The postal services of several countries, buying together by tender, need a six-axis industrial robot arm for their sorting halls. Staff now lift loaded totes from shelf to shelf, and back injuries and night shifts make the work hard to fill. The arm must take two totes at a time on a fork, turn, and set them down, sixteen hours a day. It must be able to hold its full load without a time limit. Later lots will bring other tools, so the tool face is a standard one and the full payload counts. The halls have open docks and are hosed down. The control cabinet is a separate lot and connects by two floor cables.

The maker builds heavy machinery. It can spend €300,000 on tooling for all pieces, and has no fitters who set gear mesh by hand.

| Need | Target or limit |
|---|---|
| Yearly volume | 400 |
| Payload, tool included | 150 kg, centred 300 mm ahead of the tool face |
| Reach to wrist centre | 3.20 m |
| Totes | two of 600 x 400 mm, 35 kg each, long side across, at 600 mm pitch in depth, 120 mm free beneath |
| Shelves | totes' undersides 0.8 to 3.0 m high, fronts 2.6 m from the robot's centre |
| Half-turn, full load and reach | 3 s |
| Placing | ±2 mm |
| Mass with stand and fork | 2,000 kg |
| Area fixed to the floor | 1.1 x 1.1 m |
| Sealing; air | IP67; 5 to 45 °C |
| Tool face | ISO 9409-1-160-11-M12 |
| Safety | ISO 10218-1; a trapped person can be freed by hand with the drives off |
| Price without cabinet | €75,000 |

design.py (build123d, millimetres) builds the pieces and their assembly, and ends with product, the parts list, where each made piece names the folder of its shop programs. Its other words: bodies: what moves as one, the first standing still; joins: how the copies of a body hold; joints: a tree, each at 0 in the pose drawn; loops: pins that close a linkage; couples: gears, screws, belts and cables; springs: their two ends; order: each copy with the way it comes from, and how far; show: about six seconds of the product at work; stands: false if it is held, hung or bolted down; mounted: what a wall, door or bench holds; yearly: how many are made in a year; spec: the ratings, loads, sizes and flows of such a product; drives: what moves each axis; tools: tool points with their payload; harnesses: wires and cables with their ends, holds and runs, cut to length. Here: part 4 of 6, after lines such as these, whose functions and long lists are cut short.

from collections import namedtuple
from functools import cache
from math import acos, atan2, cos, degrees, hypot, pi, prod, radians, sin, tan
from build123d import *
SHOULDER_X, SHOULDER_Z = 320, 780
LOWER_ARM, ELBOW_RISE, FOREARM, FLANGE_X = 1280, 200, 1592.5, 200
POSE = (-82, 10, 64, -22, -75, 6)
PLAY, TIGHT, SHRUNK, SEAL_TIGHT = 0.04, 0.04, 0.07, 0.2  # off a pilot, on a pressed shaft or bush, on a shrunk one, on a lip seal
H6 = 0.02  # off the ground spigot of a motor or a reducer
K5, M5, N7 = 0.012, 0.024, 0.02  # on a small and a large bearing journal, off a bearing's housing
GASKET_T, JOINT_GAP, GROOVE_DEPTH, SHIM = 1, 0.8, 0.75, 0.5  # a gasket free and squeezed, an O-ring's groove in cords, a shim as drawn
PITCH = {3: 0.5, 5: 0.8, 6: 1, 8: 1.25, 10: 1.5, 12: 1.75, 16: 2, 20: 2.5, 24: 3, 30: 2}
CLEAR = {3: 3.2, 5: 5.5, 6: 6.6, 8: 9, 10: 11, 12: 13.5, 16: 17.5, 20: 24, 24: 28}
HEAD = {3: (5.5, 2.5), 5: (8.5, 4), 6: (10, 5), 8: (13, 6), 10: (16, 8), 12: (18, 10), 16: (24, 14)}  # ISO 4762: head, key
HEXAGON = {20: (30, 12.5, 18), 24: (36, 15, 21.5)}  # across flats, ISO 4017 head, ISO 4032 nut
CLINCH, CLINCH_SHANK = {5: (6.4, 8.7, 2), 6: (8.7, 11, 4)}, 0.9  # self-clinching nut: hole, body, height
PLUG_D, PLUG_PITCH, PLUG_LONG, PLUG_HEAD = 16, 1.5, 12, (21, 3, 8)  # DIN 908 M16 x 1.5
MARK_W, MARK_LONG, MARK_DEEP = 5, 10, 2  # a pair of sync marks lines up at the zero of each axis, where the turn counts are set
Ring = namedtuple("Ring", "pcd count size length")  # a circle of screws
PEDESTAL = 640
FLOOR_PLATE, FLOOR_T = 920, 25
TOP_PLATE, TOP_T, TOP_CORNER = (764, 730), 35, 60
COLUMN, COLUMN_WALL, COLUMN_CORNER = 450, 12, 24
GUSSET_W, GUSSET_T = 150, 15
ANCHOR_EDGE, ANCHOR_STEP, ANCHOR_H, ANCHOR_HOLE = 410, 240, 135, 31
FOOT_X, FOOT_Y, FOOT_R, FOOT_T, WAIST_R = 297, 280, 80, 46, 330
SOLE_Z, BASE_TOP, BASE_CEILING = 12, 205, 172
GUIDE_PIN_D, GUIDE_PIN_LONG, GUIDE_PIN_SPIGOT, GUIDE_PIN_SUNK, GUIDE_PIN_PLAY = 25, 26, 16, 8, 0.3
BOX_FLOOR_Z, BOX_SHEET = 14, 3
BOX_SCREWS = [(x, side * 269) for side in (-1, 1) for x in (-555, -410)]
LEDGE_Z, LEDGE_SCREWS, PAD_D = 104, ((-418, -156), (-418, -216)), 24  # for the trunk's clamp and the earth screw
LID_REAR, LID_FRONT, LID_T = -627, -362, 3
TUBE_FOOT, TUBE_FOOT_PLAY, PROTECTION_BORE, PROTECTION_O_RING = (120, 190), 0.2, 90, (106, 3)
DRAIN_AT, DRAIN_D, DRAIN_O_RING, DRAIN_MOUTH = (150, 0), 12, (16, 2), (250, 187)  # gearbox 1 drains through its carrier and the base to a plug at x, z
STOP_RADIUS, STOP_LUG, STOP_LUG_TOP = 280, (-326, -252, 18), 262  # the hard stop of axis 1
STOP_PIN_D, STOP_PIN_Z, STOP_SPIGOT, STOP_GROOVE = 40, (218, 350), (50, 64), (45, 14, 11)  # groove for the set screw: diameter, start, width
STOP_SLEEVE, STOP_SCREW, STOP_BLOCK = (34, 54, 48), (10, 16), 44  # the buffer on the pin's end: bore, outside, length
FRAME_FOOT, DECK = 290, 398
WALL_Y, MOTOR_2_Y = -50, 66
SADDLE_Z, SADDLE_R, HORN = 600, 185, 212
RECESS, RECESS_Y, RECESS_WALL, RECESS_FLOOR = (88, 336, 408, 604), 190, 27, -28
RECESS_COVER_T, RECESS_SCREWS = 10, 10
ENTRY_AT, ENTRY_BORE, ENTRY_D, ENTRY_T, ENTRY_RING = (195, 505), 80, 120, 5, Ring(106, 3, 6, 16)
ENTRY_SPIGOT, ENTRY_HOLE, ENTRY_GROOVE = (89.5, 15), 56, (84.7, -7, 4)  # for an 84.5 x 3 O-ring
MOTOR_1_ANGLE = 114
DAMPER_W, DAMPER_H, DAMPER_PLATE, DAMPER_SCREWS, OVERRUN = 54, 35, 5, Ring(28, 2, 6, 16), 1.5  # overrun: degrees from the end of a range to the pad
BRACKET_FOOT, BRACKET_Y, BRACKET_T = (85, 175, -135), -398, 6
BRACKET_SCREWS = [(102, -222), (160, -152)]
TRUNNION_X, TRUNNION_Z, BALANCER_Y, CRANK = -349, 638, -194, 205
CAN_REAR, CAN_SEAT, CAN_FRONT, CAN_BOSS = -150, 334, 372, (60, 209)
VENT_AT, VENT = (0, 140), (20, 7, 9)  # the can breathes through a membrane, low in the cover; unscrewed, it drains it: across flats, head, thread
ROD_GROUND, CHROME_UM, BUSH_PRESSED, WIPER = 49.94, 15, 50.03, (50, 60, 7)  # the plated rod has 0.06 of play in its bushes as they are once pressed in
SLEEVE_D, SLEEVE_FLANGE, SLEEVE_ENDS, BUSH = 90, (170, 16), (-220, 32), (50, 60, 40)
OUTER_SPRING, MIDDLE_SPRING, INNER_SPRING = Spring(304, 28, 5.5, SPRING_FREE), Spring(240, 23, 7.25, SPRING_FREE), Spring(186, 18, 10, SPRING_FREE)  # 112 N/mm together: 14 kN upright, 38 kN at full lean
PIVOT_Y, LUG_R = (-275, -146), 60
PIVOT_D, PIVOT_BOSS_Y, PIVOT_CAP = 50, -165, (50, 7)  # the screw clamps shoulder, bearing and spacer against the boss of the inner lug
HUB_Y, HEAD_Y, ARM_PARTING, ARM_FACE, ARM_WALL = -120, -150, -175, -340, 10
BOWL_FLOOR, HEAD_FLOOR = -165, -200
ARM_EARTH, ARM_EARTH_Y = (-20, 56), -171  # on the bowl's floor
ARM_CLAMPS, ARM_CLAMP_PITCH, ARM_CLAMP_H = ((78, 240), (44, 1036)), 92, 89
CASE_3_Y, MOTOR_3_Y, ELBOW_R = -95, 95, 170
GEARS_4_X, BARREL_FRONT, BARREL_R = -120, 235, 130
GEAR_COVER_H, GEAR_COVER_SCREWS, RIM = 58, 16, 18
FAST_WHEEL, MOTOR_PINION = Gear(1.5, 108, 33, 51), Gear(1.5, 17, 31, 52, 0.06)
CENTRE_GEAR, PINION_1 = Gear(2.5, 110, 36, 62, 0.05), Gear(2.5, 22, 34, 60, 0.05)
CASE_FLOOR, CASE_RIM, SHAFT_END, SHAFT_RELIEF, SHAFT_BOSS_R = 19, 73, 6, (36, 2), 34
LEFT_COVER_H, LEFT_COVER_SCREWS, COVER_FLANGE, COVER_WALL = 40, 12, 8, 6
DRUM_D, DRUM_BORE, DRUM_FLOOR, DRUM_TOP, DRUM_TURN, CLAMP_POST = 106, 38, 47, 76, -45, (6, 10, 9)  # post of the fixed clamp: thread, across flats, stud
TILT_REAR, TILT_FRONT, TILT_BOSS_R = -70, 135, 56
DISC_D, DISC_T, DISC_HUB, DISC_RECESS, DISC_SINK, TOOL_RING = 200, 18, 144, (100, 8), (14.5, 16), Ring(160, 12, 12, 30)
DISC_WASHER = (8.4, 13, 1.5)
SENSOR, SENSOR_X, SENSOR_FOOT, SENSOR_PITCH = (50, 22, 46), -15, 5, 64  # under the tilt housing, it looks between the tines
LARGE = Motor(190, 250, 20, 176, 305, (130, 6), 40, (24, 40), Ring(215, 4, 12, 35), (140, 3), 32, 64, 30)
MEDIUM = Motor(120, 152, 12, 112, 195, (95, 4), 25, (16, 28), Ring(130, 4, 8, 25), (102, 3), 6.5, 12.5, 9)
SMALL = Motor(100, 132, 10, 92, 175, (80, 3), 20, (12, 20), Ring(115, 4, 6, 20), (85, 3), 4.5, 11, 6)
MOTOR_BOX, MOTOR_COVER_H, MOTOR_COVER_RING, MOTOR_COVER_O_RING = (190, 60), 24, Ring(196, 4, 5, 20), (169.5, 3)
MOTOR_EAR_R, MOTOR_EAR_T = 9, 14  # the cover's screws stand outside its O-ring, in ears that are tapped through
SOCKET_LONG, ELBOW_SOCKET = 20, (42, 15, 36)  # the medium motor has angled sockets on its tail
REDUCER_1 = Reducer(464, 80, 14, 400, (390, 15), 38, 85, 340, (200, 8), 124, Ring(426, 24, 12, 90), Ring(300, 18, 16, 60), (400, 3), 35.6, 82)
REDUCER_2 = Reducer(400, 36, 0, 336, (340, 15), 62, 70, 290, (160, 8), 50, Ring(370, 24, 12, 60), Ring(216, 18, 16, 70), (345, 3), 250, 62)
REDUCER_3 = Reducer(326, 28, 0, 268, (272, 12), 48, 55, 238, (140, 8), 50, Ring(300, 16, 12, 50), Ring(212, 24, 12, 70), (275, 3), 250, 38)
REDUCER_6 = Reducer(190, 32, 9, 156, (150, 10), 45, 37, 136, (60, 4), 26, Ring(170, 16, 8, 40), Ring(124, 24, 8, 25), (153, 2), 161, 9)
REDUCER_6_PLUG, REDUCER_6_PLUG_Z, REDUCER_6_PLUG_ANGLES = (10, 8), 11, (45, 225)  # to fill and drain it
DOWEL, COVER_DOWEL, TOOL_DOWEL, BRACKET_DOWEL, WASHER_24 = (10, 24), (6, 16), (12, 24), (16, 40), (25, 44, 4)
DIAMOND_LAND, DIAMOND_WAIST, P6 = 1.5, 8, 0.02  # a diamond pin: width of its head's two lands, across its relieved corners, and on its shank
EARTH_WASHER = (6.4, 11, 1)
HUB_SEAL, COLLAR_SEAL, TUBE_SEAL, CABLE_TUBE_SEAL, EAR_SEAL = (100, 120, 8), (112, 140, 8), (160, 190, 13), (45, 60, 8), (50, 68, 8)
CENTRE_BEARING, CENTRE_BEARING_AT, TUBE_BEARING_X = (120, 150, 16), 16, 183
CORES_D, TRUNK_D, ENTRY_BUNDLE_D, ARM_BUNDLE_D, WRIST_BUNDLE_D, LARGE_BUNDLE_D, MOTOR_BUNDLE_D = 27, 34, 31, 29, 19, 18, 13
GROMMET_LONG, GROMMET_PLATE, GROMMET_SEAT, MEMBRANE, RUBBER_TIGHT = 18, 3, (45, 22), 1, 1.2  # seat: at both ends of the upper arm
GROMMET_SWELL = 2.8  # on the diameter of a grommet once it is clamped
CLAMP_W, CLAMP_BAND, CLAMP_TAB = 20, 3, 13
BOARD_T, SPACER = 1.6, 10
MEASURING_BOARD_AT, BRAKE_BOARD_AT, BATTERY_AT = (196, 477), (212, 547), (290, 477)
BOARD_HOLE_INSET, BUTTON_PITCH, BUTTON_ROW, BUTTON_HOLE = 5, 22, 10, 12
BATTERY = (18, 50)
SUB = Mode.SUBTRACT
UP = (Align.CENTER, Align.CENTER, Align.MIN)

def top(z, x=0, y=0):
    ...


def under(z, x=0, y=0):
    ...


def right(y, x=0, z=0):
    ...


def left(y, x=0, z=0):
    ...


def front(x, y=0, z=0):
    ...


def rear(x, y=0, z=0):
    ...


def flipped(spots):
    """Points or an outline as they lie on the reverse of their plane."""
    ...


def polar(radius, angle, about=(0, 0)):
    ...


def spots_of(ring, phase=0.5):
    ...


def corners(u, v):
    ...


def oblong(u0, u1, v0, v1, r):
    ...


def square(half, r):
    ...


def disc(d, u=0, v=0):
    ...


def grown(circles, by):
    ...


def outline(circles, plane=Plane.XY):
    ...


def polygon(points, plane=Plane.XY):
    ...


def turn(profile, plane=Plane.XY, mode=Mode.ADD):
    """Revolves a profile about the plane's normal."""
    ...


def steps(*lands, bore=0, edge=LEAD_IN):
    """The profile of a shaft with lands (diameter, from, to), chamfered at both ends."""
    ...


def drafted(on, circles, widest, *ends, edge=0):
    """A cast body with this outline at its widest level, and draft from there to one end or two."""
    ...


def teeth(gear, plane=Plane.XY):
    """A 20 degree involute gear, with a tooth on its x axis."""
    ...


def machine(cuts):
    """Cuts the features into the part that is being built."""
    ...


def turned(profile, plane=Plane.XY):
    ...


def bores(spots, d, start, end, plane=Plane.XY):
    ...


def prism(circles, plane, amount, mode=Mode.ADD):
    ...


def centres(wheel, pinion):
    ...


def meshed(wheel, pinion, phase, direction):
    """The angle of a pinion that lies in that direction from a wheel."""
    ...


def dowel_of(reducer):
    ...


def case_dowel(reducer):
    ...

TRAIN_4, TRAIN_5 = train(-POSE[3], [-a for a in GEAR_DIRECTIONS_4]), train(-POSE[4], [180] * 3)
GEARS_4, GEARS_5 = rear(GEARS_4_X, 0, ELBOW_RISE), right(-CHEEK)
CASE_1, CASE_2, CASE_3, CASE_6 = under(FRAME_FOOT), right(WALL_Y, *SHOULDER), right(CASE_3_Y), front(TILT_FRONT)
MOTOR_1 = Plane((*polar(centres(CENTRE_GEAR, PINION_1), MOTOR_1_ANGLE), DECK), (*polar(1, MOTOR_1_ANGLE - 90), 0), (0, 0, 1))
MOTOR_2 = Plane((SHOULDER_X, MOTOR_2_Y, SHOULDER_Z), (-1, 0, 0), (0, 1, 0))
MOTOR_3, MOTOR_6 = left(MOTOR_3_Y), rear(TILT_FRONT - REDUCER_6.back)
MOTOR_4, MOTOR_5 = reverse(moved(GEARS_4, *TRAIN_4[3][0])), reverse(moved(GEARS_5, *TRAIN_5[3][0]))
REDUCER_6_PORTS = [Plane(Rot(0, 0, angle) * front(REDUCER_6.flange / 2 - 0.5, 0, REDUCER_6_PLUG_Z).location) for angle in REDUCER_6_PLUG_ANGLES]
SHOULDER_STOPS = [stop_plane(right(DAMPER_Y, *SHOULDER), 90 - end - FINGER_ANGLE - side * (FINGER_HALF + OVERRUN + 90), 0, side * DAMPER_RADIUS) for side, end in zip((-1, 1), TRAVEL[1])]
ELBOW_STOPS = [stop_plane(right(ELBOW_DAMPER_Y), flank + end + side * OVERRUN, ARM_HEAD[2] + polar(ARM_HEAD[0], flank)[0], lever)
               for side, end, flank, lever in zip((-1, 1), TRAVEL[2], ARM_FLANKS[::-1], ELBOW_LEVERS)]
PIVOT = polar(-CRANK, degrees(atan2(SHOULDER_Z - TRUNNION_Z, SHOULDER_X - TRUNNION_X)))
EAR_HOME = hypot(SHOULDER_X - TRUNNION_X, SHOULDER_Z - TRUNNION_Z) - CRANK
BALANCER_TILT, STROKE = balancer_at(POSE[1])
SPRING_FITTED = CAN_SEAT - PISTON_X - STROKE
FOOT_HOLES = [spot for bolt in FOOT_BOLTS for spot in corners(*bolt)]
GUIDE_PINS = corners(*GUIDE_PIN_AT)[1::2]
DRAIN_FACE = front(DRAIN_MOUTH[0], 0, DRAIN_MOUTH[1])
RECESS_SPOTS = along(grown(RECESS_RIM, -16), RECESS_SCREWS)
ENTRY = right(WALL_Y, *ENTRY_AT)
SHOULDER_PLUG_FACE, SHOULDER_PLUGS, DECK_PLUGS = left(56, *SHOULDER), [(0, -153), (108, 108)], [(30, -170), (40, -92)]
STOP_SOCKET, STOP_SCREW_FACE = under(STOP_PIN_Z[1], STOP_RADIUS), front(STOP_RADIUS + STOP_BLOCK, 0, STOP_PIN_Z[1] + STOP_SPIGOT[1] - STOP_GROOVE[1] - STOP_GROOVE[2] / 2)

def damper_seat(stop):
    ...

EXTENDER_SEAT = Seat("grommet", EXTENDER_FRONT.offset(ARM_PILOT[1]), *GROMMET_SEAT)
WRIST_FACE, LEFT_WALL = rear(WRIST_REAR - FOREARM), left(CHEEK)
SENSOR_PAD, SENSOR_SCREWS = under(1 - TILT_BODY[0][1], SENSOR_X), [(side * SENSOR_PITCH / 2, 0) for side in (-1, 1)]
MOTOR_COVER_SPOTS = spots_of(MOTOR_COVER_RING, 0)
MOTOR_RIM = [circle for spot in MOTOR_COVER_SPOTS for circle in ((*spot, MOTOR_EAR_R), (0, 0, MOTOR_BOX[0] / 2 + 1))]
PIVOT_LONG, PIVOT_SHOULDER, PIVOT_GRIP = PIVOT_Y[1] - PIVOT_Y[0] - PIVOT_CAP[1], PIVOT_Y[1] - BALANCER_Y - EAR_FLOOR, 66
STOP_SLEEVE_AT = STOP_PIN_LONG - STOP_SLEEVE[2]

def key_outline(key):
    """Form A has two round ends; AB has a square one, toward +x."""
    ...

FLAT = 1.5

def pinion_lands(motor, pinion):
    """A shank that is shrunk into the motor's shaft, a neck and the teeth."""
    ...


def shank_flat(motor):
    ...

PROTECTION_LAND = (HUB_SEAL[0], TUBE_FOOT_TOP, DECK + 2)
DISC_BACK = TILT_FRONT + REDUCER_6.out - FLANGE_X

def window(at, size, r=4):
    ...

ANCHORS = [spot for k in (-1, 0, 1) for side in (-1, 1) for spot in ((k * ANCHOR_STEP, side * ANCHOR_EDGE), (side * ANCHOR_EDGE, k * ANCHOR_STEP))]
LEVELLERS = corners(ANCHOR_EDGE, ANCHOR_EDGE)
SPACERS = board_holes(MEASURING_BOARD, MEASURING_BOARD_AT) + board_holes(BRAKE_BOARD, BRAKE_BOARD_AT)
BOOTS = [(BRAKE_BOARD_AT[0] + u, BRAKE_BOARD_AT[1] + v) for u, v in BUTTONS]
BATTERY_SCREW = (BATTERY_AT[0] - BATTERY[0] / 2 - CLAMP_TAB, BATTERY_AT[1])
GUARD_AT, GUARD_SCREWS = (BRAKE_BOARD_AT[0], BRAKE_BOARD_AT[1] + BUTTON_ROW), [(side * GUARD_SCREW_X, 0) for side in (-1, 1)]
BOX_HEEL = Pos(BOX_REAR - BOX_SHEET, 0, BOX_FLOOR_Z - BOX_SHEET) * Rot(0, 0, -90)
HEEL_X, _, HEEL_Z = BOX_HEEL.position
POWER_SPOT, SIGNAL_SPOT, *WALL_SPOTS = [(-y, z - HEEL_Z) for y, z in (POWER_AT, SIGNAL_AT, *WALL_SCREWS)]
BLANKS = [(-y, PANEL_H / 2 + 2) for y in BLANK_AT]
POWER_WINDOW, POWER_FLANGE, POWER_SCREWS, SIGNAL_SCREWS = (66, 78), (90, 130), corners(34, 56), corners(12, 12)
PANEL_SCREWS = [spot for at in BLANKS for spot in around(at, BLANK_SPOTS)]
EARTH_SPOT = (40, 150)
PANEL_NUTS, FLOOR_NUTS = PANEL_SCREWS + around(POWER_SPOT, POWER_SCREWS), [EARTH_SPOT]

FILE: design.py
# ---------------------------------------------------------------- bought units


def ring(bore, outside, start, end, plane=Plane.XY, mode=Mode.ADD):
    turn([(bore / 2, start), (outside / 2, start), (outside / 2, end), (bore / 2, end)], plane, mode)


@cache
def make_ring(bore, outside, wide, start=0):
    """Washers, shims, bushes, seals, springs and the rings of bearings."""
    with BuildPart() as part:
        ring(bore, outside, start, start + wide)
    return part.part


def groove_sizes(bore, cord):
    """Inside, outside and floor of a groove in a face, which squeezes its O-ring by a quarter."""
    return bore - cord / 6, bore + 2.5 * cord, -GROOVE_DEPTH * cord


def groove(o_ring, plane):
    ring(*groove_sizes(*o_ring), 0, plane, SUB)


def make_shim(bore, outside):
    return make_ring(bore + 0.2, outside, SHIM)


def make_seal(bore, outside, wide):
    return make_ring(bore, outside + SEAL_TIGHT, wide)


def make_rod_bush():
    return make_ring(BUSH_PRESSED, BUSH[1] + TIGHT, BUSH[2])


def make_inner_ring(bore, outside, wide):
    return make_ring(bore, (bore + outside) / 2 - 0.1, wide)


def make_outer_ring(bore, outside, wide):
    return make_ring((bore + outside) / 2, outside, wide)


def spring_tube(spring):
    return make_ring(spring.outer - 2 * spring.wire, spring.outer, SPRING_FITTED)


def make_outer_spring():
    return spring_tube(OUTER_SPRING)


def make_middle_spring():
    return spring_tube(MIDDLE_SPRING)


def make_inner_spring():
    return spring_tube(INNER_SPRING)


def hexagon(across, plane, amount, mode=Mode.ADD):
    with BuildSketch(plane) as sketch:
        RegularPolygon(across / 2, 6, major_radius=False)
    extrude(sketch.sketch, amount, mode=mode)


def shank(d, length):
    turn([(0, 0), (0, -length), (d / 2 - 0.6, -length), (d / 2, 0.6 - length), (d / 2, 0)])


@cache
def make_screw(standard, size, length):
    with BuildPart() as part:
        shank(size, length)
        if standard == "ISO4017":
            hexagon(HEXAGON[size][0], top(0), HEXAGON[size][1])
        elif standard == "ISO4026":
            hexagon(size / 2, top(0), -0.5 * size, SUB)
        elif standard == "ISO7380":
            turn([(0, 0), (0.875 * size, 0), (0.8 * size, 0.22 * size), (0.38 * size, 0.55 * size), (0, 0.55 * size)])
            hexagon(HEAD[size][1] - 1.5, top(0.55 * size), -0.3 * size, SUB)
        else:
            turn([(0, 0), (HEAD[size][0] / 2, 0), (HEAD[size][0] / 2, 0.9 * size), (HEAD[size][0] / 2 - 0.1 * size, size), (0, size)])
            hexagon(HEAD[size][1], top(size), -0.55 * size, SUB)
    return part.part


def make_nut(size):
    with BuildPart() as part:
        hexagon(HEXAGON[size][0], top(0), HEXAGON[size][2])
        bores([(0, 0)], size, 0, HEXAGON[size][2])
    return part.part


def make_clinch_nut(size):
    hole, body, high = CLINCH[size]
    with BuildPart() as part:
        ring(size, body, 0, high)
        ring(size, hole, -CLINCH_SHANK, 0)
    return part.part


def make_stud(size, length):
    return turned(steps((size, -length, 0), edge=0.6))


def make_dowel(d, length):
    return turned(steps((d, 0, length), edge=d / 10))


def make_diamond_pin(d, length):
    """Its lower half is a round shank. The head is relieved to two lands, on the y axis."""
    flank = [(DIAMOND_LAND / 2, -d / 2), (d, -d / 2), (d, d / 2), (DIAMOND_LAND / 2, d / 2), (DIAMOND_WAIST / 2, 0)]
    with BuildPart() as part:
        turn(steps((d + P6, 0, length / 2), (d - PLAY, length / 2, length), edge=d / 10))
        for angle in (0, 180):
            extrude(polygon(flank, top(length / 2).rotated((0, 0, angle))), length / 2, dir=(0, 0, 1), mode=SUB)
    return part.part


def make_key(key):
    with BuildPart() as part:
        prism(key_outline(key), top(0), key.high)
    return part.part


def make_o_ring(bore, cord):
    with BuildPart() as part:
        Torus((bore + cord) / 2, cord / 2)
    return part.part


def make_oil_plug():
    d, high, key = PLUG_HEAD
    with BuildPart() as part:
        shank(PLUG_D, PLUG_LONG)
        Cylinder(d / 2, high, align=UP)
        hexagon(key, top(high), -7, SUB)
    return part.part


def make_damper_plate():
    with BuildPart() as part:
        prism(square(DAMPER_W / 2, 4), top(0), DAMPER_PLATE)
        bores(spots_of(DAMPER_SCREWS), CLEAR[DAMPER_SCREWS.size], 0, DAMPER_PLATE)
    return part.part


def make_damper():
    with BuildPart() as part:
        add(drafted(top, square(DAMPER_W / 2, 6), DAMPER_PLATE, DAMPER_H, edge=2))
        bores(spots_of(DAMPER_SCREWS), HEAD[DAMPER_SCREWS.size][0] + 1, 0, DAMPER_H)
    return part.part


def make_vent():
    across, high, long = VENT
    with BuildPart() as part:
        shank(PLUG_D, long)
        hexagon(across, top(0), high)
    return part.part


def make_sealing_cap(d, thick):
    return turned(steps((d + 2 * SEAL_TIGHT, 0, thick)))


def clamp_eye(d):
    return 0, d / 2 + CLAMP_TAB, d / 2 + CLAMP_BAND


def make_clamp(d, screw=6):
    """A rubber-lined P-clamp."""
    _, y, z = clamp_eye(d)
    with BuildPart() as part:
        prism(oblong(-CLAMP_W / 2, CLAMP_W / 2, -8, y, 3), top(0), CLAMP_BAND)
        ring(d, d + 2 * CLAMP_BAND - 0.4, 1 - CLAMP_W / 2, CLAMP_W / 2 - 1, front(0, y, z))
        bores([(0, 0)], CLEAR[screw], 0, CLAMP_BAND)
        bores([(0, 0)], d + 0.1, -CLAMP_W, CLAMP_W, front(0, y, z))
    return part.part


ARM_CLAMP_FOOT, ARM_CLAMP_HOLES = 14, [(side * ARM_CLAMP_PITCH / 2, 0) for side in (-1, 1)]


def make_arm_clamp():
    """Its cap is shut round the harness on the bench; it is drawn into the arm with it and screwed from outside."""
    with BuildPart() as part:
        prism([(*spot, CLAMP_W / 2 + 1) for spot in ARM_CLAMP_HOLES], top(0), ARM_CLAMP_FOOT)
        extrude(outline([(-22, 6, 4), (22, 6, 4), (0, ARM_CLAMP_H, ARM_BUNDLE_D / 2 + 5)], right(0)), CLAMP_W / 2, both=True)
        bores([(0, ARM_CLAMP_H)], ARM_BUNDLE_D, -CLAMP_W, CLAMP_W, right(0))
        with Locations((0, 0, ARM_CLAMP_H)):
            Box(ARM_BUNDLE_D, 2 * CLAMP_W, 0.4, align=(Align.MIN, Align.CENTER, Align.CENTER), mode=SUB)
        bores(ARM_CLAMP_HOLES, 8, 0, ARM_CLAMP_FOOT)
    return part.part


def grommet_screws(hole, bundle):
    return Ring((hole + bundle) / 2 + 2, 4, 4, GROMMET_LONG)


def make_grommet(hole, bundle):
    """The rubber of a compression seal, whose mouth is z = 0. It is split, and closes round the harness once that is threaded."""
    screws = grommet_screws(hole, bundle)
    with BuildPart() as part:
        turn(steps((hole + GROMMET_SWELL, -GROMMET_LONG, 0)))
        bores([(0, 0)], bundle, MEMBRANE - GROMMET_LONG, 0)
        bores(spots_of(screws), screws.size, -GROMMET_LONG, 0)
    return part.part


def make_grommet_clamp(hole, bundle):
    """Four screws draw two split plates together, which swell the rubber against its seat and the cables."""
    screws = grommet_screws(hole, bundle)
    with BuildPart() as part:
        ring(bundle + 4, hole + 8, 0, GROMMET_PLATE)
        ring(bundle + 4, hole - 1, -GROMMET_LONG - GROMMET_PLATE, -GROMMET_LONG)
        for spot in spots_of(screws):
            prism(disc(screws.size, *spot), top(0), -GROMMET_LONG)
            prism(disc(7, *spot), top(GROMMET_PLATE), screws.size)
            hexagon(3, top(GROMMET_PLATE + screws.size, *spot), -2.5, SUB)
    return part.part


def make_edge_bush():
    r = PROTECTION_BORE / 2
    return turned([(r - 3, -12), (r - 1, -12), (r + TIGHT, -10), (r + TIGHT, 0), (r + 4, 0), (r + 4, 6, 2), (r - 3, 6, 4)])


def make_button_boot():
    r, neck, t = BUTTON_HOLE / 2, BUTTON_HOLE / 2 + 0.8, RECESS_COVER_T
    return turned([(0, -t - 6), (r + 2, -t - 6, 4), (r + 2, -t), (neck, -t), (neck, 0), (r + 2, 0), (2.5, 2), (2.5, 4.5), (0, 4.5)])


def make_spacer(size, across, stud, high):
    with BuildPart() as part:
        shank(size, stud)
        hexagon(across, top(0), high)
        bores([(0, 0)], size, high - stud - 3, high)
    return part.part


def make_battery():
    return turned(steps((BATTERY[0] + 0.1, -BATTERY[1] / 2, BATTERY[1] / 2)), front(0))


SOCKET_H, HOOD, HOOD_SCREWS, HOOD_GLAND = 26, (82, 94, 72), [(-50, 0), (50, 0)], (-20, 66, -84)
BACK_SHELL, BACK_GLAND, SIGNAL_SHELL = 40, 56, 36  # they seal the sockets' backs to IP67; the box round them is a drained rain cover with no live part
# Power insert and signal socket belong to the harness. They are 75 and 43 across their corners, pass the protection tube, and go into the plate from inside
INSERT_SHELL, INSERT_NOSE, INSERT_SCREWS, INSERT_THREAD, SIGNAL_FLANGE = (30, 12), (42, 54), corners(25.5, 14), 9, (16, 5)


def make_power_socket():
    with BuildPart() as part:
        prism(window((0, 0), POWER_FLANGE, 8), top(0), 5)
        prism(window((0, 0), HOOD, 10), top(0), SOCKET_H)
        prism([(*spot, 8) for spot in HOOD_SCREWS], top(0), SOCKET_H)
        prism(window((0, 0), POWER_WINDOW), top(5), SOCKET_H, SUB)
        prism(grown(window((0, 0), INSERT_NOSE), 0.2), top(0), 5, SUB)
        bores(INSERT_SCREWS, CLEAR[3], 0, 5)
        bores(POWER_SCREWS, CLEAR[5], 0, 5)
        bores(HOOD_SCREWS, 6, SOCKET_H - 14, SOCKET_H)
    return part.part


def make_power_insert():
    with BuildPart() as part:
        prism(square(*INSERT_SHELL), under(0), BACK_SHELL)
        prism(window((0, 0), INSERT_NOSE), top(0), SOCKET_H)
        hexagon(46, under(0), BACK_GLAND)
        bores(INSERT_SCREWS, 3, -INSERT_THREAD, 0)
    return part.part


def make_power_plug():
    u, z, v = HOOD_GLAND
    with BuildPart() as part:
        add(drafted(top, window((0, 0), HOOD, 16), SOCKET_H, SOCKET_H + HOOD[2], edge=12))
        prism([(*spot, 8) for spot in HOOD_SCREWS], top(SOCKET_H), 10)
        hexagon(34, left(v, u, z), 45)
        bores(HOOD_SCREWS, CLEAR[6], SOCKET_H, SOCKET_H + 10)
    return part.part


def make_signal_socket():
    with BuildPart() as part:
        prism(square(SIGNAL_FLANGE[0], 3), under(-BOX_SHEET), SIGNAL_FLANGE[1])
        turn(steps((19.5, -SIGNAL_SHELL, -BOX_SHEET), (21, -BOX_SHEET, 12), (23, 12, 22)))
        bores(SIGNAL_SCREWS, 3, -SIGNAL_SHELL, 0)
    return part.part


def make_signal_plug():
    with BuildPart() as part:
        turn(steps((28, 12, 36), (24, 36, 62)))
        turn(steps((20, 0, 30), (15, 30, 40)), right(0, 0, 50))
        bores([(0, 0)], 23, 12, 22)
    return part.part


def make_tool_socket():
    with BuildPart() as part:
        turn(steps((PLUG_D, -14, 1), (12, 1, 14)))
        hexagon(19, top(0), 5)
    return part.part


SENSOR_LEAD = (-SENSOR[0] / 4, 0, SENSOR[2] + 8)


def make_tote_sensor():
    with BuildPart() as part:
        prism(window((0, 0), SENSOR, 3), top(0), SENSOR[2])
        prism([(*spot, 7) for spot in SENSOR_SCREWS], top(0), SENSOR_FOOT)
        prism(disc(14), front(SENSOR[0] / 2, 0, SENSOR[2] - 10), 1.5)  # lens
        prism(disc(12), top(SENSOR_LEAD[2], SENSOR_LEAD[0]), -9)
        bores(SENSOR_SCREWS, CLEAR[5], 0, SENSOR_FOOT)
    return part.part


# A motor's flange face is z = 0 and its tail points to +z. Its rooms: winding, brake, resolver.
def motor_rooms(motor):
    return [(round(d * motor.body), round(a * motor.length), round(b * motor.length)) for d, a, b in ((0.55, 0.14, 0.58), (0.8, 0.63, 0.76), (0.5, 0.84, 0.95))]


def motor_sockets(motor):
    """Thread and mouth of the power socket and of the signal socket. The small motor has one gland, for its leads."""
    if motor is LARGE:
        return [(d, Plane(Rot(0, 0, angle) * front(MOTOR_BOX[0] / 2 + 14, 0, motor.length - MOTOR_BOX[1] / 2).location)) for d, angle in ((23, -25), (17, 0))]
    if motor is MEDIUM:
        return [(17, rear(ELBOW_SOCKET[0] - SOCKET_LONG, side * ELBOW_SOCKET[1], motor.length + ELBOW_SOCKET[2])) for side in (1, -1)]
    return [(17, front(motor.body / 2 + 3, 0, MOTOR_6.origin.X))]


@cache
def make_motor_stator(motor):
    d = motor.body
    with BuildPart() as part:
        with BuildSketch():
            Rectangle(motor.side, motor.side)
            Circle(motor.corners / 2, mode=Mode.INTERSECT)
        extrude(amount=motor.flange)
        with BuildSketch():
            RegularPolygon(d / 2, 8, major_radius=False, rotation=22.5)
        extrude(amount=motor.length - (MOTOR_BOX[1] if motor is LARGE else 0))
        turn(steps((motor.spigot[0] - H6, -motor.spigot[1], 2)))
        groove(motor.o_ring, under(0))
        if motor is LARGE:
            turn(steps((MOTOR_BOX[0], motor.length - MOTOR_BOX[1], motor.length - MOTOR_EAR_T / 2)))
            prism(MOTOR_RIM, top(motor.length), -MOTOR_EAR_T)
            groove(MOTOR_COVER_O_RING, top(motor.length))
            bores(MOTOR_COVER_SPOTS, MOTOR_COVER_RING.size, motor.length - MOTOR_EAR_T, motor.length)
        for thread_d, mouth in motor_sockets(motor):
            prism(disc(thread_d), mouth, -SOCKET_LONG)
            if motor is MEDIUM:
                prism(window((ELBOW_SOCKET[0], mouth.origin.Y), (14, 20), 3), top(motor.length), ELBOW_SOCKET[2] + 10)
        bores(spots_of(motor.ring), CLEAR[motor.ring.size], 0, motor.flange)
        bores([(0, 0)], motor.shaft + 0.1, -motor.spigot[1], motor_rooms(motor)[-1][2])
        for room in motor_rooms(motor):
            bores([(0, 0)], *room)
    return part.part


@cache
def make_motor_rotor(motor):
    (drum, a, b), (brake, c, _), (_, _, end) = motor_rooms(motor)
    (d, long), nose = motor.bore, -motor.spigot[1]
    with BuildPart() as part:
        turn(steps((motor.shaft, nose, a + 0.1), (drum - 2, a + 0.1, b - 0.1), (motor.shaft, b - 0.1, c + 1), (brake - 10, c + 1, c + 5), (motor.shaft, c + 5, end - 1)))
        bores([(0, 0)], d, nose, nose + long + 1)
        with Locations((d / 2 - FLAT, 0, nose + long / 2 + 1)):
            Box(FLAT, d * 0.7, long / 2, align=(Align.MIN, Align.CENTER, Align.MIN))
    return part.part


def make_motor_brake(motor):
    d, start, end = motor_rooms(motor)[1]
    return make_ring(motor.shaft + 6, d, end - start - 5.3, start + 5.3)


def make_motor_resolver(motor):
    d, start, end = motor_rooms(motor)[2]
    return make_ring(motor.shaft + 1, d, end - start, start)


# A reducer's mounting face is z = 0 and its output points to +z. Its discs, cranks and pins are one with the carrier
def main_bearing(reducer):
    """Bore, outside and width of the two angular-contact bearings, and where they begin."""
    wide = round(reducer.carrier / 18)
    return (reducer.carrier - wide, reducer.carrier + wide // 2, wide), (carrier_back(reducer) + 3, reducer.out - 12 - wide)


def carrier_back(reducer):
    return -reducer.back + (16 if reducer is REDUCER_6 else 0)


@cache
def make_reducer_case(reducer):
    (pilot, pilot_h), nose = reducer.pilot, reducer.out - 6
    with BuildPart() as part:
        turn(steps((pilot - 12 + 4 * (reducer is REDUCER_6), -reducer.back, -pilot_h), (pilot - H6, -pilot_h, 0), (reducer.flange, 0, reducer.thick), *([(reducer.nose, reducer.thick, nose)] if nose > reducer.thick else [])))
        groove(reducer.o_ring, under(0))
        bores([(0, 0)], reducer.carrier + 0.2, carrier_back(reducer) - 1, reducer.out)
        (_, outside, wide), starts = main_bearing(reducer)
        for start in starts:
            bores([(0, 0)], outside, start, start + wide)
        bores(spots_of(reducer.case_ring), CLEAR[reducer.case_ring.size], 0, reducer.thick)
        bores(case_dowel(reducer), DOWEL[0] + PLAY, 0, DOWEL[1] / 2 + 1)
        if reducer.sink:
            bores(spots_of(reducer.case_ring), HEAD[reducer.case_ring.size][0] + 2, reducer.thick - reducer.sink, reducer.thick)
        if reducer is REDUCER_6:
            bores([(0, 0)], SMALL.spigot[0], -reducer.back, 0)
            bores(spots_of(SMALL.ring), SMALL.ring.size, -reducer.back, 13 - reducer.back)
            for port in REDUCER_6_PORTS:
                bores([(0, 0)], REDUCER_6_PLUG[0], -REDUCER_6_PLUG[1] - 2, 1, port)
                bores([(0, 0)], REDUCER_6_PLUG[0] - 2, (reducer.carrier - reducer.flange) / 2 - 2, 0, port)
        across, end = (reducer.nose, nose) if nose > reducer.thick else (reducer.flange, reducer.thick)
        with Locations((0, across / 2, end)):
            Box(MARK_W, 2 * MARK_DEEP, 2 * MARK_LONG, mode=SUB)
    return part.part


def carrier_thread(reducer):
    return 2 * reducer.out_ring.size


@cache
def make_reducer_carrier(reducer):
    (spigot, spigot_h), out = reducer.spigot, reducer.out
    with BuildPart() as part:
        turn(steps((reducer.carrier, carrier_back(reducer), out), (spigot - H6, out, out + spigot_h)))
        (bore, outside, wide), starts = main_bearing(reducer)
        for start in starts:
            ring(bore - 0.1, outside, start - 0.05, start + wide + 0.05, mode=SUB)
        bores([(0, 0)], reducer.bore, -reducer.back, out - 10)
        if reducer is REDUCER_1:
            bores([(0, 0)], HUB_SEAL[0] + 0.2, 0, out + spigot_h)
            groove(PROTECTION_O_RING, top(out + spigot_h))
            bores([DRAIN_AT], DRAIN_D, -reducer.back, out)
            groove(DRAIN_O_RING, top(out, *DRAIN_AT))
        bores(spots_of(reducer.out_ring), reducer.out_ring.size, out - carrier_thread(reducer), out)
        bores(dowel_of(reducer), DOWEL[0] + PLAY, out - DOWEL[1] / 2 - 1, out)
    return part.part


def make_main_bearing(reducer):
    return make_ring(*main_bearing(reducer)[0])


def make_input_gear(reducer, motor, reach):
    """It comes with the reducer. z = 0 is the motor's face, reach the way from there to the reducer's."""
    shank_land = pinion_lands(motor, MOTOR_PINION)[0]
    mesh = reach + carrier_back(reducer)
    with BuildPart() as part:
        turn(steps(shank_land, (motor.shaft, shank_land[2], mesh), (reducer.bore - 1, mesh, mesh + reducer.bore / 2)))
        machine([shank_flat(motor)])
    return part.part


def make_centre_gear():
    foot = DECK - FRAME_FOOT + REDUCER_1.out - 10.1
    with BuildPart() as part:
        extrude(teeth(CENTRE_GEAR), CENTRE_GEAR.end - CENTRE_GEAR.start, dir=(0, 0, 1))
        prism(disc(REDUCER_1.bore - 0.1), top(CENTRE_GEAR.end), foot - CENTRE_GEAR.end)
        collar = CENTRE_BEARING_AT + CENTRE_BEARING[2]
        turn(steps((CENTRE_BEARING[0] + M5, CENTRE_BEARING_AT + 0.5, collar), (CENTRE_BEARING[0] + 10, collar, CENTRE_GEAR.start + 2)))
        bores([(0, 0)], HUB_SEAL[0] + 4, 0, foot)
    return part.part


# ---------------------------------------------------------------- the links in their pose

GROUND = Rot(0, 0, 90)
BASE = Pos(0, 0, PEDESTAL) * GROUND
FRAME = BASE * Rot(0, 0, POSE[0])
LOWER = FRAME * Pos(SHOULDER_X, 0, SHOULDER_Z) * Rot(0, POSE[1], 0)
HOUSING = LOWER * Pos(0, 0, LOWER_ARM) * Rot(0, POSE[2], 0)
TUBE = HOUSING * Pos(0, 0, ELBOW_RISE) * Rot(POSE[3], 0, 0)
WRIST = TUBE * Pos(FOREARM, 0, 0)

TILT = WRIST * Rot(0, POSE[4], 0)
FLANGE = TILT * Rot(POSE[5], 0, 0) * front(FLANGE_X).location
BALANCER = FRAME * Pos(TRUNNION_X, BALANCER_Y, TRUNNION_Z) * Rot(0, -BALANCER_TILT, 0)
ROD = BALANCER * Pos(STROKE, 0, 0)


def on(link, plane):
    return link * plane.location


def up(place, height):
    return place * Pos(0, 0, height)


def over(place, height=0):
    """The place at that height, turned over."""
    return up(place, height) * Rot(180, 0, 0)


def at(place, spots, height=0):
    return [place * Pos(u, v, height) for u, v in spots]


AT_CASE = {1: on(FRAME, CASE_1), 2: on(FRAME, CASE_2), 3: on(HOUSING, CASE_3), 6: on(TILT, CASE_6)}
AT_CARRIER = {1: on(BASE, CASE_1), 2: on(LOWER, right(WALL_Y)), 3: on(LOWER, right(CASE_3_Y, 0, LOWER_ARM)), 6: up(FLANGE, TILT_FRONT - FLANGE_X)}
AT_MOTOR = {1: on(FRAME, MOTOR_1), 2: on(FRAME, MOTOR_2), 3: on(HOUSING, MOTOR_3), 4: on(HOUSING, MOTOR_4), 5: on(WRIST, MOTOR_5), 6: on(TILT, MOTOR_6)}
AT_GEARS = {1: on(FRAME, under(DECK)), 4: on(HOUSING, GEARS_4), 5: on(WRIST, GEARS_5)}
AT_HUB = {4: on(TUBE, rear(GEARS_4_X)), 5: on(TILT, GEARS_5)}
AT_SHAFTS = {k: [AT_GEARS[k] * Pos(*spot) * Rot(0, 0, phase) for spot, phase in shafts[1:]] for k, shafts in ((4, TRAIN_4), (5, TRAIN_5))}
AT_PINION = {k: over(AT_MOTOR[k]) for k in (2, 3, 6)} | {4: AT_SHAFTS[4][2], 5: AT_SHAFTS[5][2]}
AT_PINION[1] = AT_GEARS[1] * Pos(*polar(centres(CENTRE_GEAR, PINION_1), -MOTOR_1_ANGLE)) * Rot(0, 0, meshed(CENTRE_GEAR, PINION_1, 0, -MOTOR_1_ANGLE))
AT_TRUNNION, AT_LEFT_WALL = on(TILT, LEFT_WALL) * Rot(0, 0, DRUM_TURN), on(WRIST, LEFT_WALL)
AT_PANEL = on(BASE * BOX_HEEL, right(0))
AT_POWER, AT_SIGNAL = at(AT_PANEL, [POWER_SPOT, SIGNAL_SPOT])
AT_RECESS = on(FRAME, right(RECESS_Y + JOINT_GAP))
AT_EAR, AT_PIVOT = on(ROD, right(0, EAR_HOME)), on(LOWER, right(PIVOT_Y[1], *PIVOT))
AT_HORNS = [on(FRAME, side(y, TRUNNION_X, TRUNNION_Z)) for side, y in ((right, BALANCER_Y - HORN), (left, BALANCER_Y + HORN))]
AT_CAN_REAR, AT_CAN_FRONT = on(BALANCER, rear(CAN_REAR)), on(BALANCER, front(CAN_FRONT))
AT_STOP_PIN = on(FRAME, under(STOP_PIN_Z[1] + STOP_SPIGOT[1], STOP_RADIUS))
AT_DAMPERS = [on(link, damper_seat(stop)) for link, stops in ((FRAME, SHOULDER_STOPS), (HOUSING, ELBOW_STOPS)) for stop in stops]
AT_ARM_CLAMPS = [on(LOWER, left(ARM_FACE + ARM_WALL, *spot)) for spot in ARM_CLAMPS]
AT_BATTERY_CLAMP = AT_RECESS * Pos(*BATTERY_SCREW) * Rot(0, 0, -90)
AT_GROMMETS = [up(AT_GEARS[4], CASE_RIM + GEAR_COVER_H), on(TUBE, EXTENDER_SEAT.plane)]
LINKS = ("base", "frame", "lower arm", "arm housing", "upper arm", "tilt", "disc")
MOTORS = {1: LARGE, 2: LARGE, 3: LARGE, 4: MEDIUM, 5: MEDIUM, 6: SMALL}
MOTOR_NAMES = {LARGE: "Large motor", MEDIUM: "Medium motor", SMALL: "Small motor"}
MOTOR_LINKS = {1: "frame", 2: "frame", 3: "arm housing", 4: "arm housing", 5: "upper arm", 6: "tilt"}
REDUCERS = {1: REDUCER_1, 2: REDUCER_2, 3: REDUCER_3, 6: REDUCER_6}
CARRIER_LINKS = {1: "base", 2: "lower arm", 3: "lower arm", 6: "disc"}

# ---------------------------------------------------------------- bill of materials

PIECES, COPIES, SCREWS = {}, {}, {}
WHITE, CREAM, GREY, SAND, STEEL, BUFFER = "#d8dcda paint", "#dadfca paint", "#8d989e paint", "#dcd2b0 paint", "steel", "#c4c8c6 plastic"
IRON, ALUMINIUM, MILD, SHEET, GEAR_STEEL, TOUGH = "ductile iron", "aluminium A356", "mild steel S235", "steel DC01", "case-hardening steel 16MnCr5", "alloy steel 42CrMo4"


def fit(name, body, *places):
    COPIES.setdefault(name, []).extend((body, place) for place in places)


def made(name, material, finish, body, *places):
    PIECES[name] = {"folder": name.lower().replace(" ", "_"), "material": material, "finish": finish}
    fit(name, body, *places)


def bought(name, kind, body, *places, **facts):
    PIECES[name] = {"bought": kind, **facts}
    fit(name, body, *places)


def screws(name, size, length, body, places, standard="ISO4762", finish="blackened steel"):
    # Cap screws are class 12.9. All go in with thread locker, which also seals those that end in an oil room; it is no piece here
    SCREWS[name] = (standard, size, length)
    bought(name, f"{standard} M{size}x{length}", body, *places, finish=finish)


def screw_ring(name, circle, body, place, spots=None, **look):
    screws(name, circle.size, circle.length, body, at(place, spots or spots_of(circle)), **look)


def bearing(name, kind, grams, inner_body, outer_body, place):
    bought(f"{name} inner ring", kind, inner_body, place, material="bearing steel 100Cr6", finish=STEEL, grams=grams * 0.6)
    bought(f"{name} outer ring", kind, outer_body, place, material="bearing steel 100Cr6", finish=STEEL, grams=grams * 0.4)


def seal(name, size, body, *places):
    bought(name, "radial lip seal {} x {} x {}".format(*size), body, *places, material="rubber NBR", finish="black rubber")


def thread(size, start, end, spots=((0, 0),), male=False, pitch=None, plane=Plane.XY):
    return [{"male": male, "d": size, "pitch": pitch or PITCH[size], "from": plane.from_local_coords((*spot, start)), "to": plane.from_local_coords((*spot, end))} for spot in spots]


def dowel(name, body, place, spots, size=DOWEL):
    # Hardened and m6, so tight in their reamed holes; drawn at the nominal size
    bought(name, "ISO2338 {}x{}".format(*size), body, *at(place, spots, -size[1] / 2))


def diamond_pin(name, body, face, spots, size=DOWEL):
    # Beside a pilot it only sets the angle: the p6 shank is pressed into that face, and the head's lands stand square to the line from the pilot
    bought(name, f"diamond locating pin {size[0]} x {size[1]}, head {size[0] - PLAY:g}, hardened and ground", body, *[face * Rot(0, 0, degrees(atan2(v, u))) * Pos(hypot(u, v), 0, -size[1] / 2) for u, v in spots],
           material="bearing steel 100Cr6", finish=STEEL)


def oil_plugs(body, place, spots):
    bought("Oil plug", "screw plug DIN 908 M16x1.5 with sealing ring", body, *at(place, spots), material="steel", finish="zinc steel", grams=22, threads=thread(PLUG_D, 0, -PLUG_LONG, male=True, pitch=PLUG_PITCH))


def o_ring(name, size, body, face):
    """It lies in a groove under that face."""
    bought(f"{name} O-ring", "ORING {}x{}".format(*size), body, up(face, -GROOVE_DEPTH * size[1] / 2))


def gasketed(name, body, rim):
    made(name, "rubber NBR", "black rubber", body, up(rim, (JOINT_GAP - GASKET_T) / 2))


def shim(name, size, body, place):
    # Chosen from 0.2 to 0.8 to set the preload of a pair of tapered bearings
    bought(name, "shim ring {} x {} x {}".format(*size, SHIM), body, place, material="steel", finish=STEEL)


def clamps(name, d, body, *places, screw=(6, 10)):
    bought(name, f"rubber-lined P-clamp {d} mm, for M{screw[0]}", body, *places, material="steel", finish="blackened steel", grams=2 * d)
    screws(f"{name} screw", *screw, body, [up(place, CLAMP_BAND) for place in places])


def grommet(name, hole, d, body, *places):
    kind = f"split multi-cable compression seal {hole} / {d}, IP68, with strain relief"
    bought(name, kind, body, *places, material="rubber NBR", finish="black rubber")
    bought(f"{name} clamp", kind, body, *places, material="stainless steel 304", finish=STEEL)


# Pedestal and base
made("Floor plate", MILD, CREAM, "base", GROUND)
made("Column", MILD, CREAM, "base", up(GROUND, FLOOR_T))
COLUMN_REACH = (COLUMN / 2 - COLUMN_CORNER) * 2**0.5 + COLUMN_CORNER
made("Gusset", MILD, CREAM, "base", *[on(Rot(0, 0, corner), right(GUSSET_T / 2, COLUMN_REACH, FLOOR_T)) for corner in range(45, 360, 90)])
made("Top plate", MILD, CREAM, "base", up(BASE, -TOP_T))
bought("Anchor stud", f"ROD M24x{ANCHOR_H}", "base", *at(GROUND, ANCHORS, ANCHOR_H), finish="blackened steel", hosted=True)
bought("Anchor washer", "ISO7089 M24", "base", *at(GROUND, ANCHORS, FLOOR_T), finish="blackened steel")
bought("Anchor nut", "ISO4032 M24", "base", *at(GROUND, ANCHORS, FLOOR_T + WASHER_24[2]), finish="blackened steel")
screws("Levelling screw", 20, 60, "base", at(GROUND, LEVELLERS, 60), "ISO4017", "zinc steel")
bought("Levelling nut", "ISO4032 M20", "base", *at(GROUND, LEVELLERS, FLOOR_T))
made("Guide pin", "steel C45", "blackened steel", "base", *at(BASE, GUIDE_PINS, -GUIDE_PIN_SUNK))
screws("Guide pin screw", 5, 40, "base", at(BASE, GUIDE_PINS, GUIDE_PIN_LONG - GUIDE_PIN_SUNK))
made("Base", IRON, WHITE, "base", BASE)
bought("Base washer", "ISO7089 M24", "base", *at(BASE, FOOT_HOLES, FOOT_T))
screws("Base bolt", 24, 100, "base", at(BASE, FOOT_HOLES, FOOT_T + WASHER_24[2]), "ISO4017")
made("Protection tube", "steel C45", "zinc steel", "base", BASE)
bought("Edge bush", f"polyamide end bush for a {PROTECTION_BORE} bore", "base", up(BASE, PROTECTION_LAND[2]), over(BASE, TUBE_FOOT[1]), material="PA6", finish="black plastic", grams=22)
oil_plugs("base", on(BASE, DRAIN_FACE), [(0, 0)])
o_ring("Drain", DRAIN_O_RING, "base", on(BASE, under(BASE_TOP, *DRAIN_AT)))
made("Connector plate", SHEET, GREY, "base", BASE * BOX_HEEL)
screws("Connector plate screw", 6, 16, "base", at(over(BASE, HEEL_Z), BOX_SCREWS))
screws("Panel screw", 6, 16, "base", at(AT_PANEL, WALL_SPOTS), "ISO7380", "zinc steel")
bought("Panel nut", "CLINCH M5", "base", *at(over(AT_PANEL, -BOX_SHEET), flipped(PANEL_NUTS)))
bought("Floor nut", "CLINCH M6", "base", *at(BASE * BOX_HEEL, FLOOR_NUTS, BOX_SHEET))
for link, place in (("base", on(BASE, top(LEDGE_Z, *LEDGE_SCREWS[1]))), ("base", on(BASE * BOX_HEEL, top(BOX_SHEET + CLINCH[6][2], *EARTH_SPOT))), ("lower arm", on(LOWER, right(ARM_EARTH_Y, *ARM_EARTH)))):
    bought("Earth washer", "serrated lock washer DIN 6798 A 6.4", link, place, material="spring steel", finish="zinc steel")
    screws("Earth screw", 6, 10, link, [up(place, EARTH_WASHER[2])], finish="zinc steel")
made("Blanking plate", SHEET, GREY, "base", *at(AT_PANEL, BLANKS))
screws("Blanking plate screw", 5, 10, "base", at(AT_PANEL, PANEL_SCREWS, BOX_SHEET), "ISO7380", "zinc steel")
made("Base lid", SHEET, GREY, "base", up(BASE, BASE_TOP))
screws("Base lid screw", 6, 16, "base", at(BASE, BOX_SCREWS, BASE_TOP + LID_T), "ISO7380", "zinc steel")
POWER_POLES = "IP67, 46 poles of 500 V 16 A and 2 leading PE contacts"
bought("Power socket", "heavy-duty bulkhead housing for a rear-fitted insert, with gaskets, IP67", "base", AT_POWER, material="aluminium", finish="black paint", grams=240, threads=thread(6, SOCKET_H, SOCKET_H - 14, HOOD_SCREWS))
screws("Power socket screw", 5, 12, "base", at(AT_POWER, POWER_SCREWS, 5))
bought("Power insert", f"heavy-duty socket insert with sealed back shell and multi-hole gland, {POWER_POLES}", "base", AT_POWER, material="aluminium", finish="black paint", grams=240,
       threads=thread(3, 0, -INSERT_THREAD, INSERT_SCREWS))
screws("Power insert screw", 3, 12, "base", at(AT_POWER, INSERT_SCREWS, 5))
bought("Power plug", f"heavy-duty hood plug, {POWER_POLES}", "base", AT_POWER, material="aluminium", finish="black paint", grams=620)
screws("Power plug screw", 6, 20, "base", at(AT_POWER, HOOD_SCREWS, SOCKET_H + 10))
bought("Signal socket", "M23 rear-mounted flange socket with sealed back shell, IP67, 12 poles", "base", AT_SIGNAL, material="zinc", finish="nickel", grams=60,
       threads=thread(23, 22, 12, male=True, pitch=1) + thread(3, -BOX_SHEET, -BOX_SHEET - SIGNAL_FLANGE[1], SIGNAL_SCREWS))
screws("Signal socket screw", 3, 8, "base", at(AT_SIGNAL, SIGNAL_SCREWS))
bought("Signal plug", "M23 angled plug, 12 poles", "base", AT_SIGNAL, material="zinc", finish="nickel", grams=130, threads=thread(23, 12, 22, pitch=1))

# Motors and reducers
for axis, motor in MOTORS.items():
    name, link = MOTOR_NAMES[motor], MOTOR_LINKS[axis]
    warm = ", rated 30 N m in air of 45 C" if motor is LARGE else ""  # axis 2 holds its full load with 25.6
    kind = f"AC servo motor 400 V, {motor.rated} / {motor.peak} N m{warm}, with shaft seal, 24 V brake, 4 V resolver of ratio 0.28 and thermistor"
    cover_threads = thread(MOTOR_COVER_RING.size, motor.length, motor.length - MOTOR_EAR_T, MOTOR_COVER_SPOTS) if motor is LARGE else []
    bought(f"{name} stator", kind, link, AT_MOTOR[axis], material="aluminium", finish=WHITE, grams=motor.kg * 620, threads=cover_threads)
    bought(f"{name} rotor", kind, f"rotor {axis}", over(AT_PINION[axis]), material="steel", finish=STEEL, grams=motor.kg * 260)
    bought(f"{name} brake", kind, link, AT_MOTOR[axis], material="steel", finish="blackened steel", grams=motor.kg * 100)
    bought(f"{name} resolver", kind, link, AT_MOTOR[axis], material="steel", finish="copper", grams=motor.kg * 20)
    o_ring(name, motor.o_ring, link, over(AT_MOTOR[axis]))
    screw_ring(f"Motor {axis} screw", motor.ring, link, up(AT_MOTOR[axis], motor.flange))
    if motor is LARGE:
        o_ring("Motor cover", MOTOR_COVER_O_RING, link, up(AT_MOTOR[axis], motor.length))
        made("Motor cover", ALUMINIUM, WHITE, link, up(AT_MOTOR[axis], motor.length))
        screw_ring(f"Motor {axis} cover screw", MOTOR_COVER_RING, link, up(AT_MOTOR[axis], motor.length + COVER_FLANGE), MOTOR_COVER_SPOTS)
for axis, reducer in REDUCERS.items():
    kind, link = f"two-stage cycloidal reducer, size {reducer.flange}, {reducer.ratio} : 1", MOTOR_LINKS[axis]
    look = {"material": "steel", "finish": STEEL}
    port_threads = [row for port in REDUCER_6_PORTS for row in thread(REDUCER_6_PLUG[0], 0, -REDUCER_6_PLUG[1] - 2, pitch=1, plane=port)]
    case_threads = thread(SMALL.ring.size, -reducer.back, 13 - reducer.back, spots_of(SMALL.ring)) + port_threads if axis == 6 else []
    bought(f"Reducer {axis} case", kind, link, AT_CASE[axis], material="steel", finish=WHITE, grams=reducer.kg * 360, threads=case_threads)
    bought(f"Reducer {axis} carrier", kind, CARRIER_LINKS[axis], AT_CARRIER[axis], **look, grams=reducer.kg * (504 if axis == 1 else 590),
           threads=thread(reducer.out_ring.size, reducer.out, reducer.out - carrier_thread(reducer), spots_of(reducer.out_ring)))
    bought(f"Reducer {axis} main bearing", kind, link, *[up(AT_CASE[axis], z) for z in main_bearing(reducer)[1]], **look, grams=reducer.kg * 18)
    if axis == 1:
        bought("Reducer 1 input gear", kind, "centre gear", AT_GEARS[1], **look, grams=reducer.kg * 100)
    else:
        bought(f"Reducer {axis} input gear", kind, f"rotor {axis}", AT_PINION[axis], **look, grams=reducer.kg * 14)
    o_ring(f"Case {axis}", reducer.o_ring, link, over(AT_CASE[axis]))
    screw_ring(f"Case {axis} screw", reducer.case_ring, link, up(AT_CASE[axis], reducer.thick - reducer.sink))
    grip = {1: BASE_TOP - BASE_CEILING, 2: HUB_Y - BOWL_FLOOR, 3: HEAD_Y - HEAD_FLOOR, 6: DISC_WASHER[2] - DISC_BACK - DISC_SINK[1]}[axis]
    screw_ring(f"Carrier {axis} screw", reducer.out_ring, CARRIER_LINKS[axis], up(AT_CARRIER[axis], reducer.out + grip), finish="zinc steel")
    diamond_pin(f"Case {axis} dowel", link, AT_CASE[axis], case_dowel(reducer))
    diamond_pin(f"Carrier {axis} dowel", CARRIER_LINKS[axis], over(AT_CARRIER[axis], reducer.out), flipped(dowel_of(reducer)))
bought("Reducer 6 plug", "taper plug DIN 906 M10x1", "tilt", *[on(AT_CASE[6], port) for port in REDUCER_6_PORTS], material="steel", finish="zinc steel", grams=3,
       threads=thread(REDUCER_6_PLUG[0], 0, -REDUCER_6_PLUG[1], male=True, pitch=1))

# Frame
made("Frame", IRON, WHITE, "frame", FRAME)
bearing("Centre bearing", "deep groove ball bearing 61824, 120 x 150 x 16", 650, "centre gear", "frame", up(AT_GEARS[1], CENTRE_BEARING_AT))
o_ring("Protection tube", PROTECTION_O_RING, "base", over(BASE, BASE_TOP - REDUCER_1.spigot[1]))
seal("Deck seal", HUB_SEAL, "frame", up(FRAME, DECK - HUB_SEAL[2]))
made("Stop pin", TOUGH, WHITE, "frame", AT_STOP_PIN)
screws("Stop pin screw", *STOP_SCREW, "frame", [on(FRAME, STOP_SCREW_FACE.offset(STOP_GROOVE[0] / 2 + STOP_SCREW[1] - STOP_BLOCK))], "ISO4026")
bought("Stop sleeve", "polyurethane buffer sleeve {} x {} x {}, 95 Shore A".format(*STOP_SLEEVE), "frame", up(AT_STOP_PIN, STOP_SLEEVE_AT), material="TPU", finish=BUFFER, grams=80)
oil_plugs("frame", on(FRAME, SHOULDER_PLUG_FACE), SHOULDER_PLUGS)
oil_plugs("frame", up(FRAME, DECK), DECK_PLUGS)
DAMPER_KIND = f"polyurethane buffer {DAMPER_W} x {DAMPER_W} x {DAMPER_H}, 95 Shore A, bonded to a steel plate"
for link, place in zip(("frame", "frame", "arm housing", "arm housing"), AT_DAMPERS):
    bought("Damper", DAMPER_KIND, link, place, material="TPU", finish=BUFFER, grams=95)
    bought("Damper plate", DAMPER_KIND, link, place, material="steel", finish="zinc steel", grams=110)
    screw_ring("Damper screw", DAMPER_SCREWS, link, up(place, DAMPER_PLATE))
made("Frame cable bracket", MILD, WHITE, "frame", FRAME * Pos(0, BRACKET_Y, DECK))
screws("Frame bracket screw", 8, 20, "frame", at(FRAME, BRACKET_SCREWS, DECK + BRACKET_T))
bought("Entry O-ring", "ORING 84.5x3", "frame", on(FRAME, ENTRY.offset(ENTRY_GROOVE[1] + ENTRY_GROOVE[2] / 2)))
made("Entry cover", "aluminium 6061-T6", WHITE, "frame", on(FRAME, ENTRY))
screw_ring("Entry cover screw", ENTRY_RING, "frame", on(FRAME, ENTRY.offset(ENTRY_T)))
gasketed("Recess gasket", "frame", AT_RECESS)
made("Recess cover", "aluminium 5052-H32", WHITE, "frame", up(AT_RECESS, -RECESS_COVER_T))
screws("Recess cover screw", 6, 20, "frame", at(over(AT_RECESS, -RECESS_COVER_T), flipped(RECESS_SPOTS)))
bought("Board spacer", "hexagon spacer M3 x 10, male-female", "frame", *at(AT_RECESS, SPACERS), material="brass", finish="brass", grams=2, threads=thread(3, 0, -4, male=True) + thread(3, SPACER, SPACER - 7))
made("Measuring board", "FR4", "green plastic", "frame", *at(AT_RECESS, [MEASURING_BOARD_AT], SPACER))
made("Brake board", "FR4", "green plastic", "frame", *at(AT_RECESS, [BRAKE_BOARD_AT], SPACER))
screws("Board screw", 3, 6, "frame", at(AT_RECESS, SPACERS, SPACER + BOARD_T))
bought("Button boot", "sealing boot with plunger for a 12 mm hole", "frame", *at(AT_RECESS, BOOTS), material="silicone", finish="black rubber", grams=2)
AT_GUARD = over(AT_RECESS * Pos(*GUARD_AT), -RECESS_COVER_T)
made("Button guard", "aluminium 5052-H32", WHITE, "frame", AT_GUARD)
screws("Button guard screw", 3, 14, "frame", at(AT_GUARD, GUARD_SCREWS, RECESS_COVER_T))
bought("Battery", "primary lithium battery pack 3.6 V 3.6 Ah, fused, with leads", "frame", AT_BATTERY_CLAMP * Pos(clamp_eye(BATTERY[0])), finish="blue plastic", grams=26)

# Lower arm and balancer
made("Lower arm", IRON, WHITE, "lower arm", LOWER)
made("Pivot shaft", TOUGH, STEEL, "lower arm", AT_PIVOT)
made("Pivot spacer", TOUGH, STEEL, "lower arm", up(AT_PIVOT, PIVOT_Y[1] - PIVOT_BOSS_Y))
screws("Pivot screw", 16, 90, "lower arm", [up(AT_PIVOT, PIVOT_GRIP)])
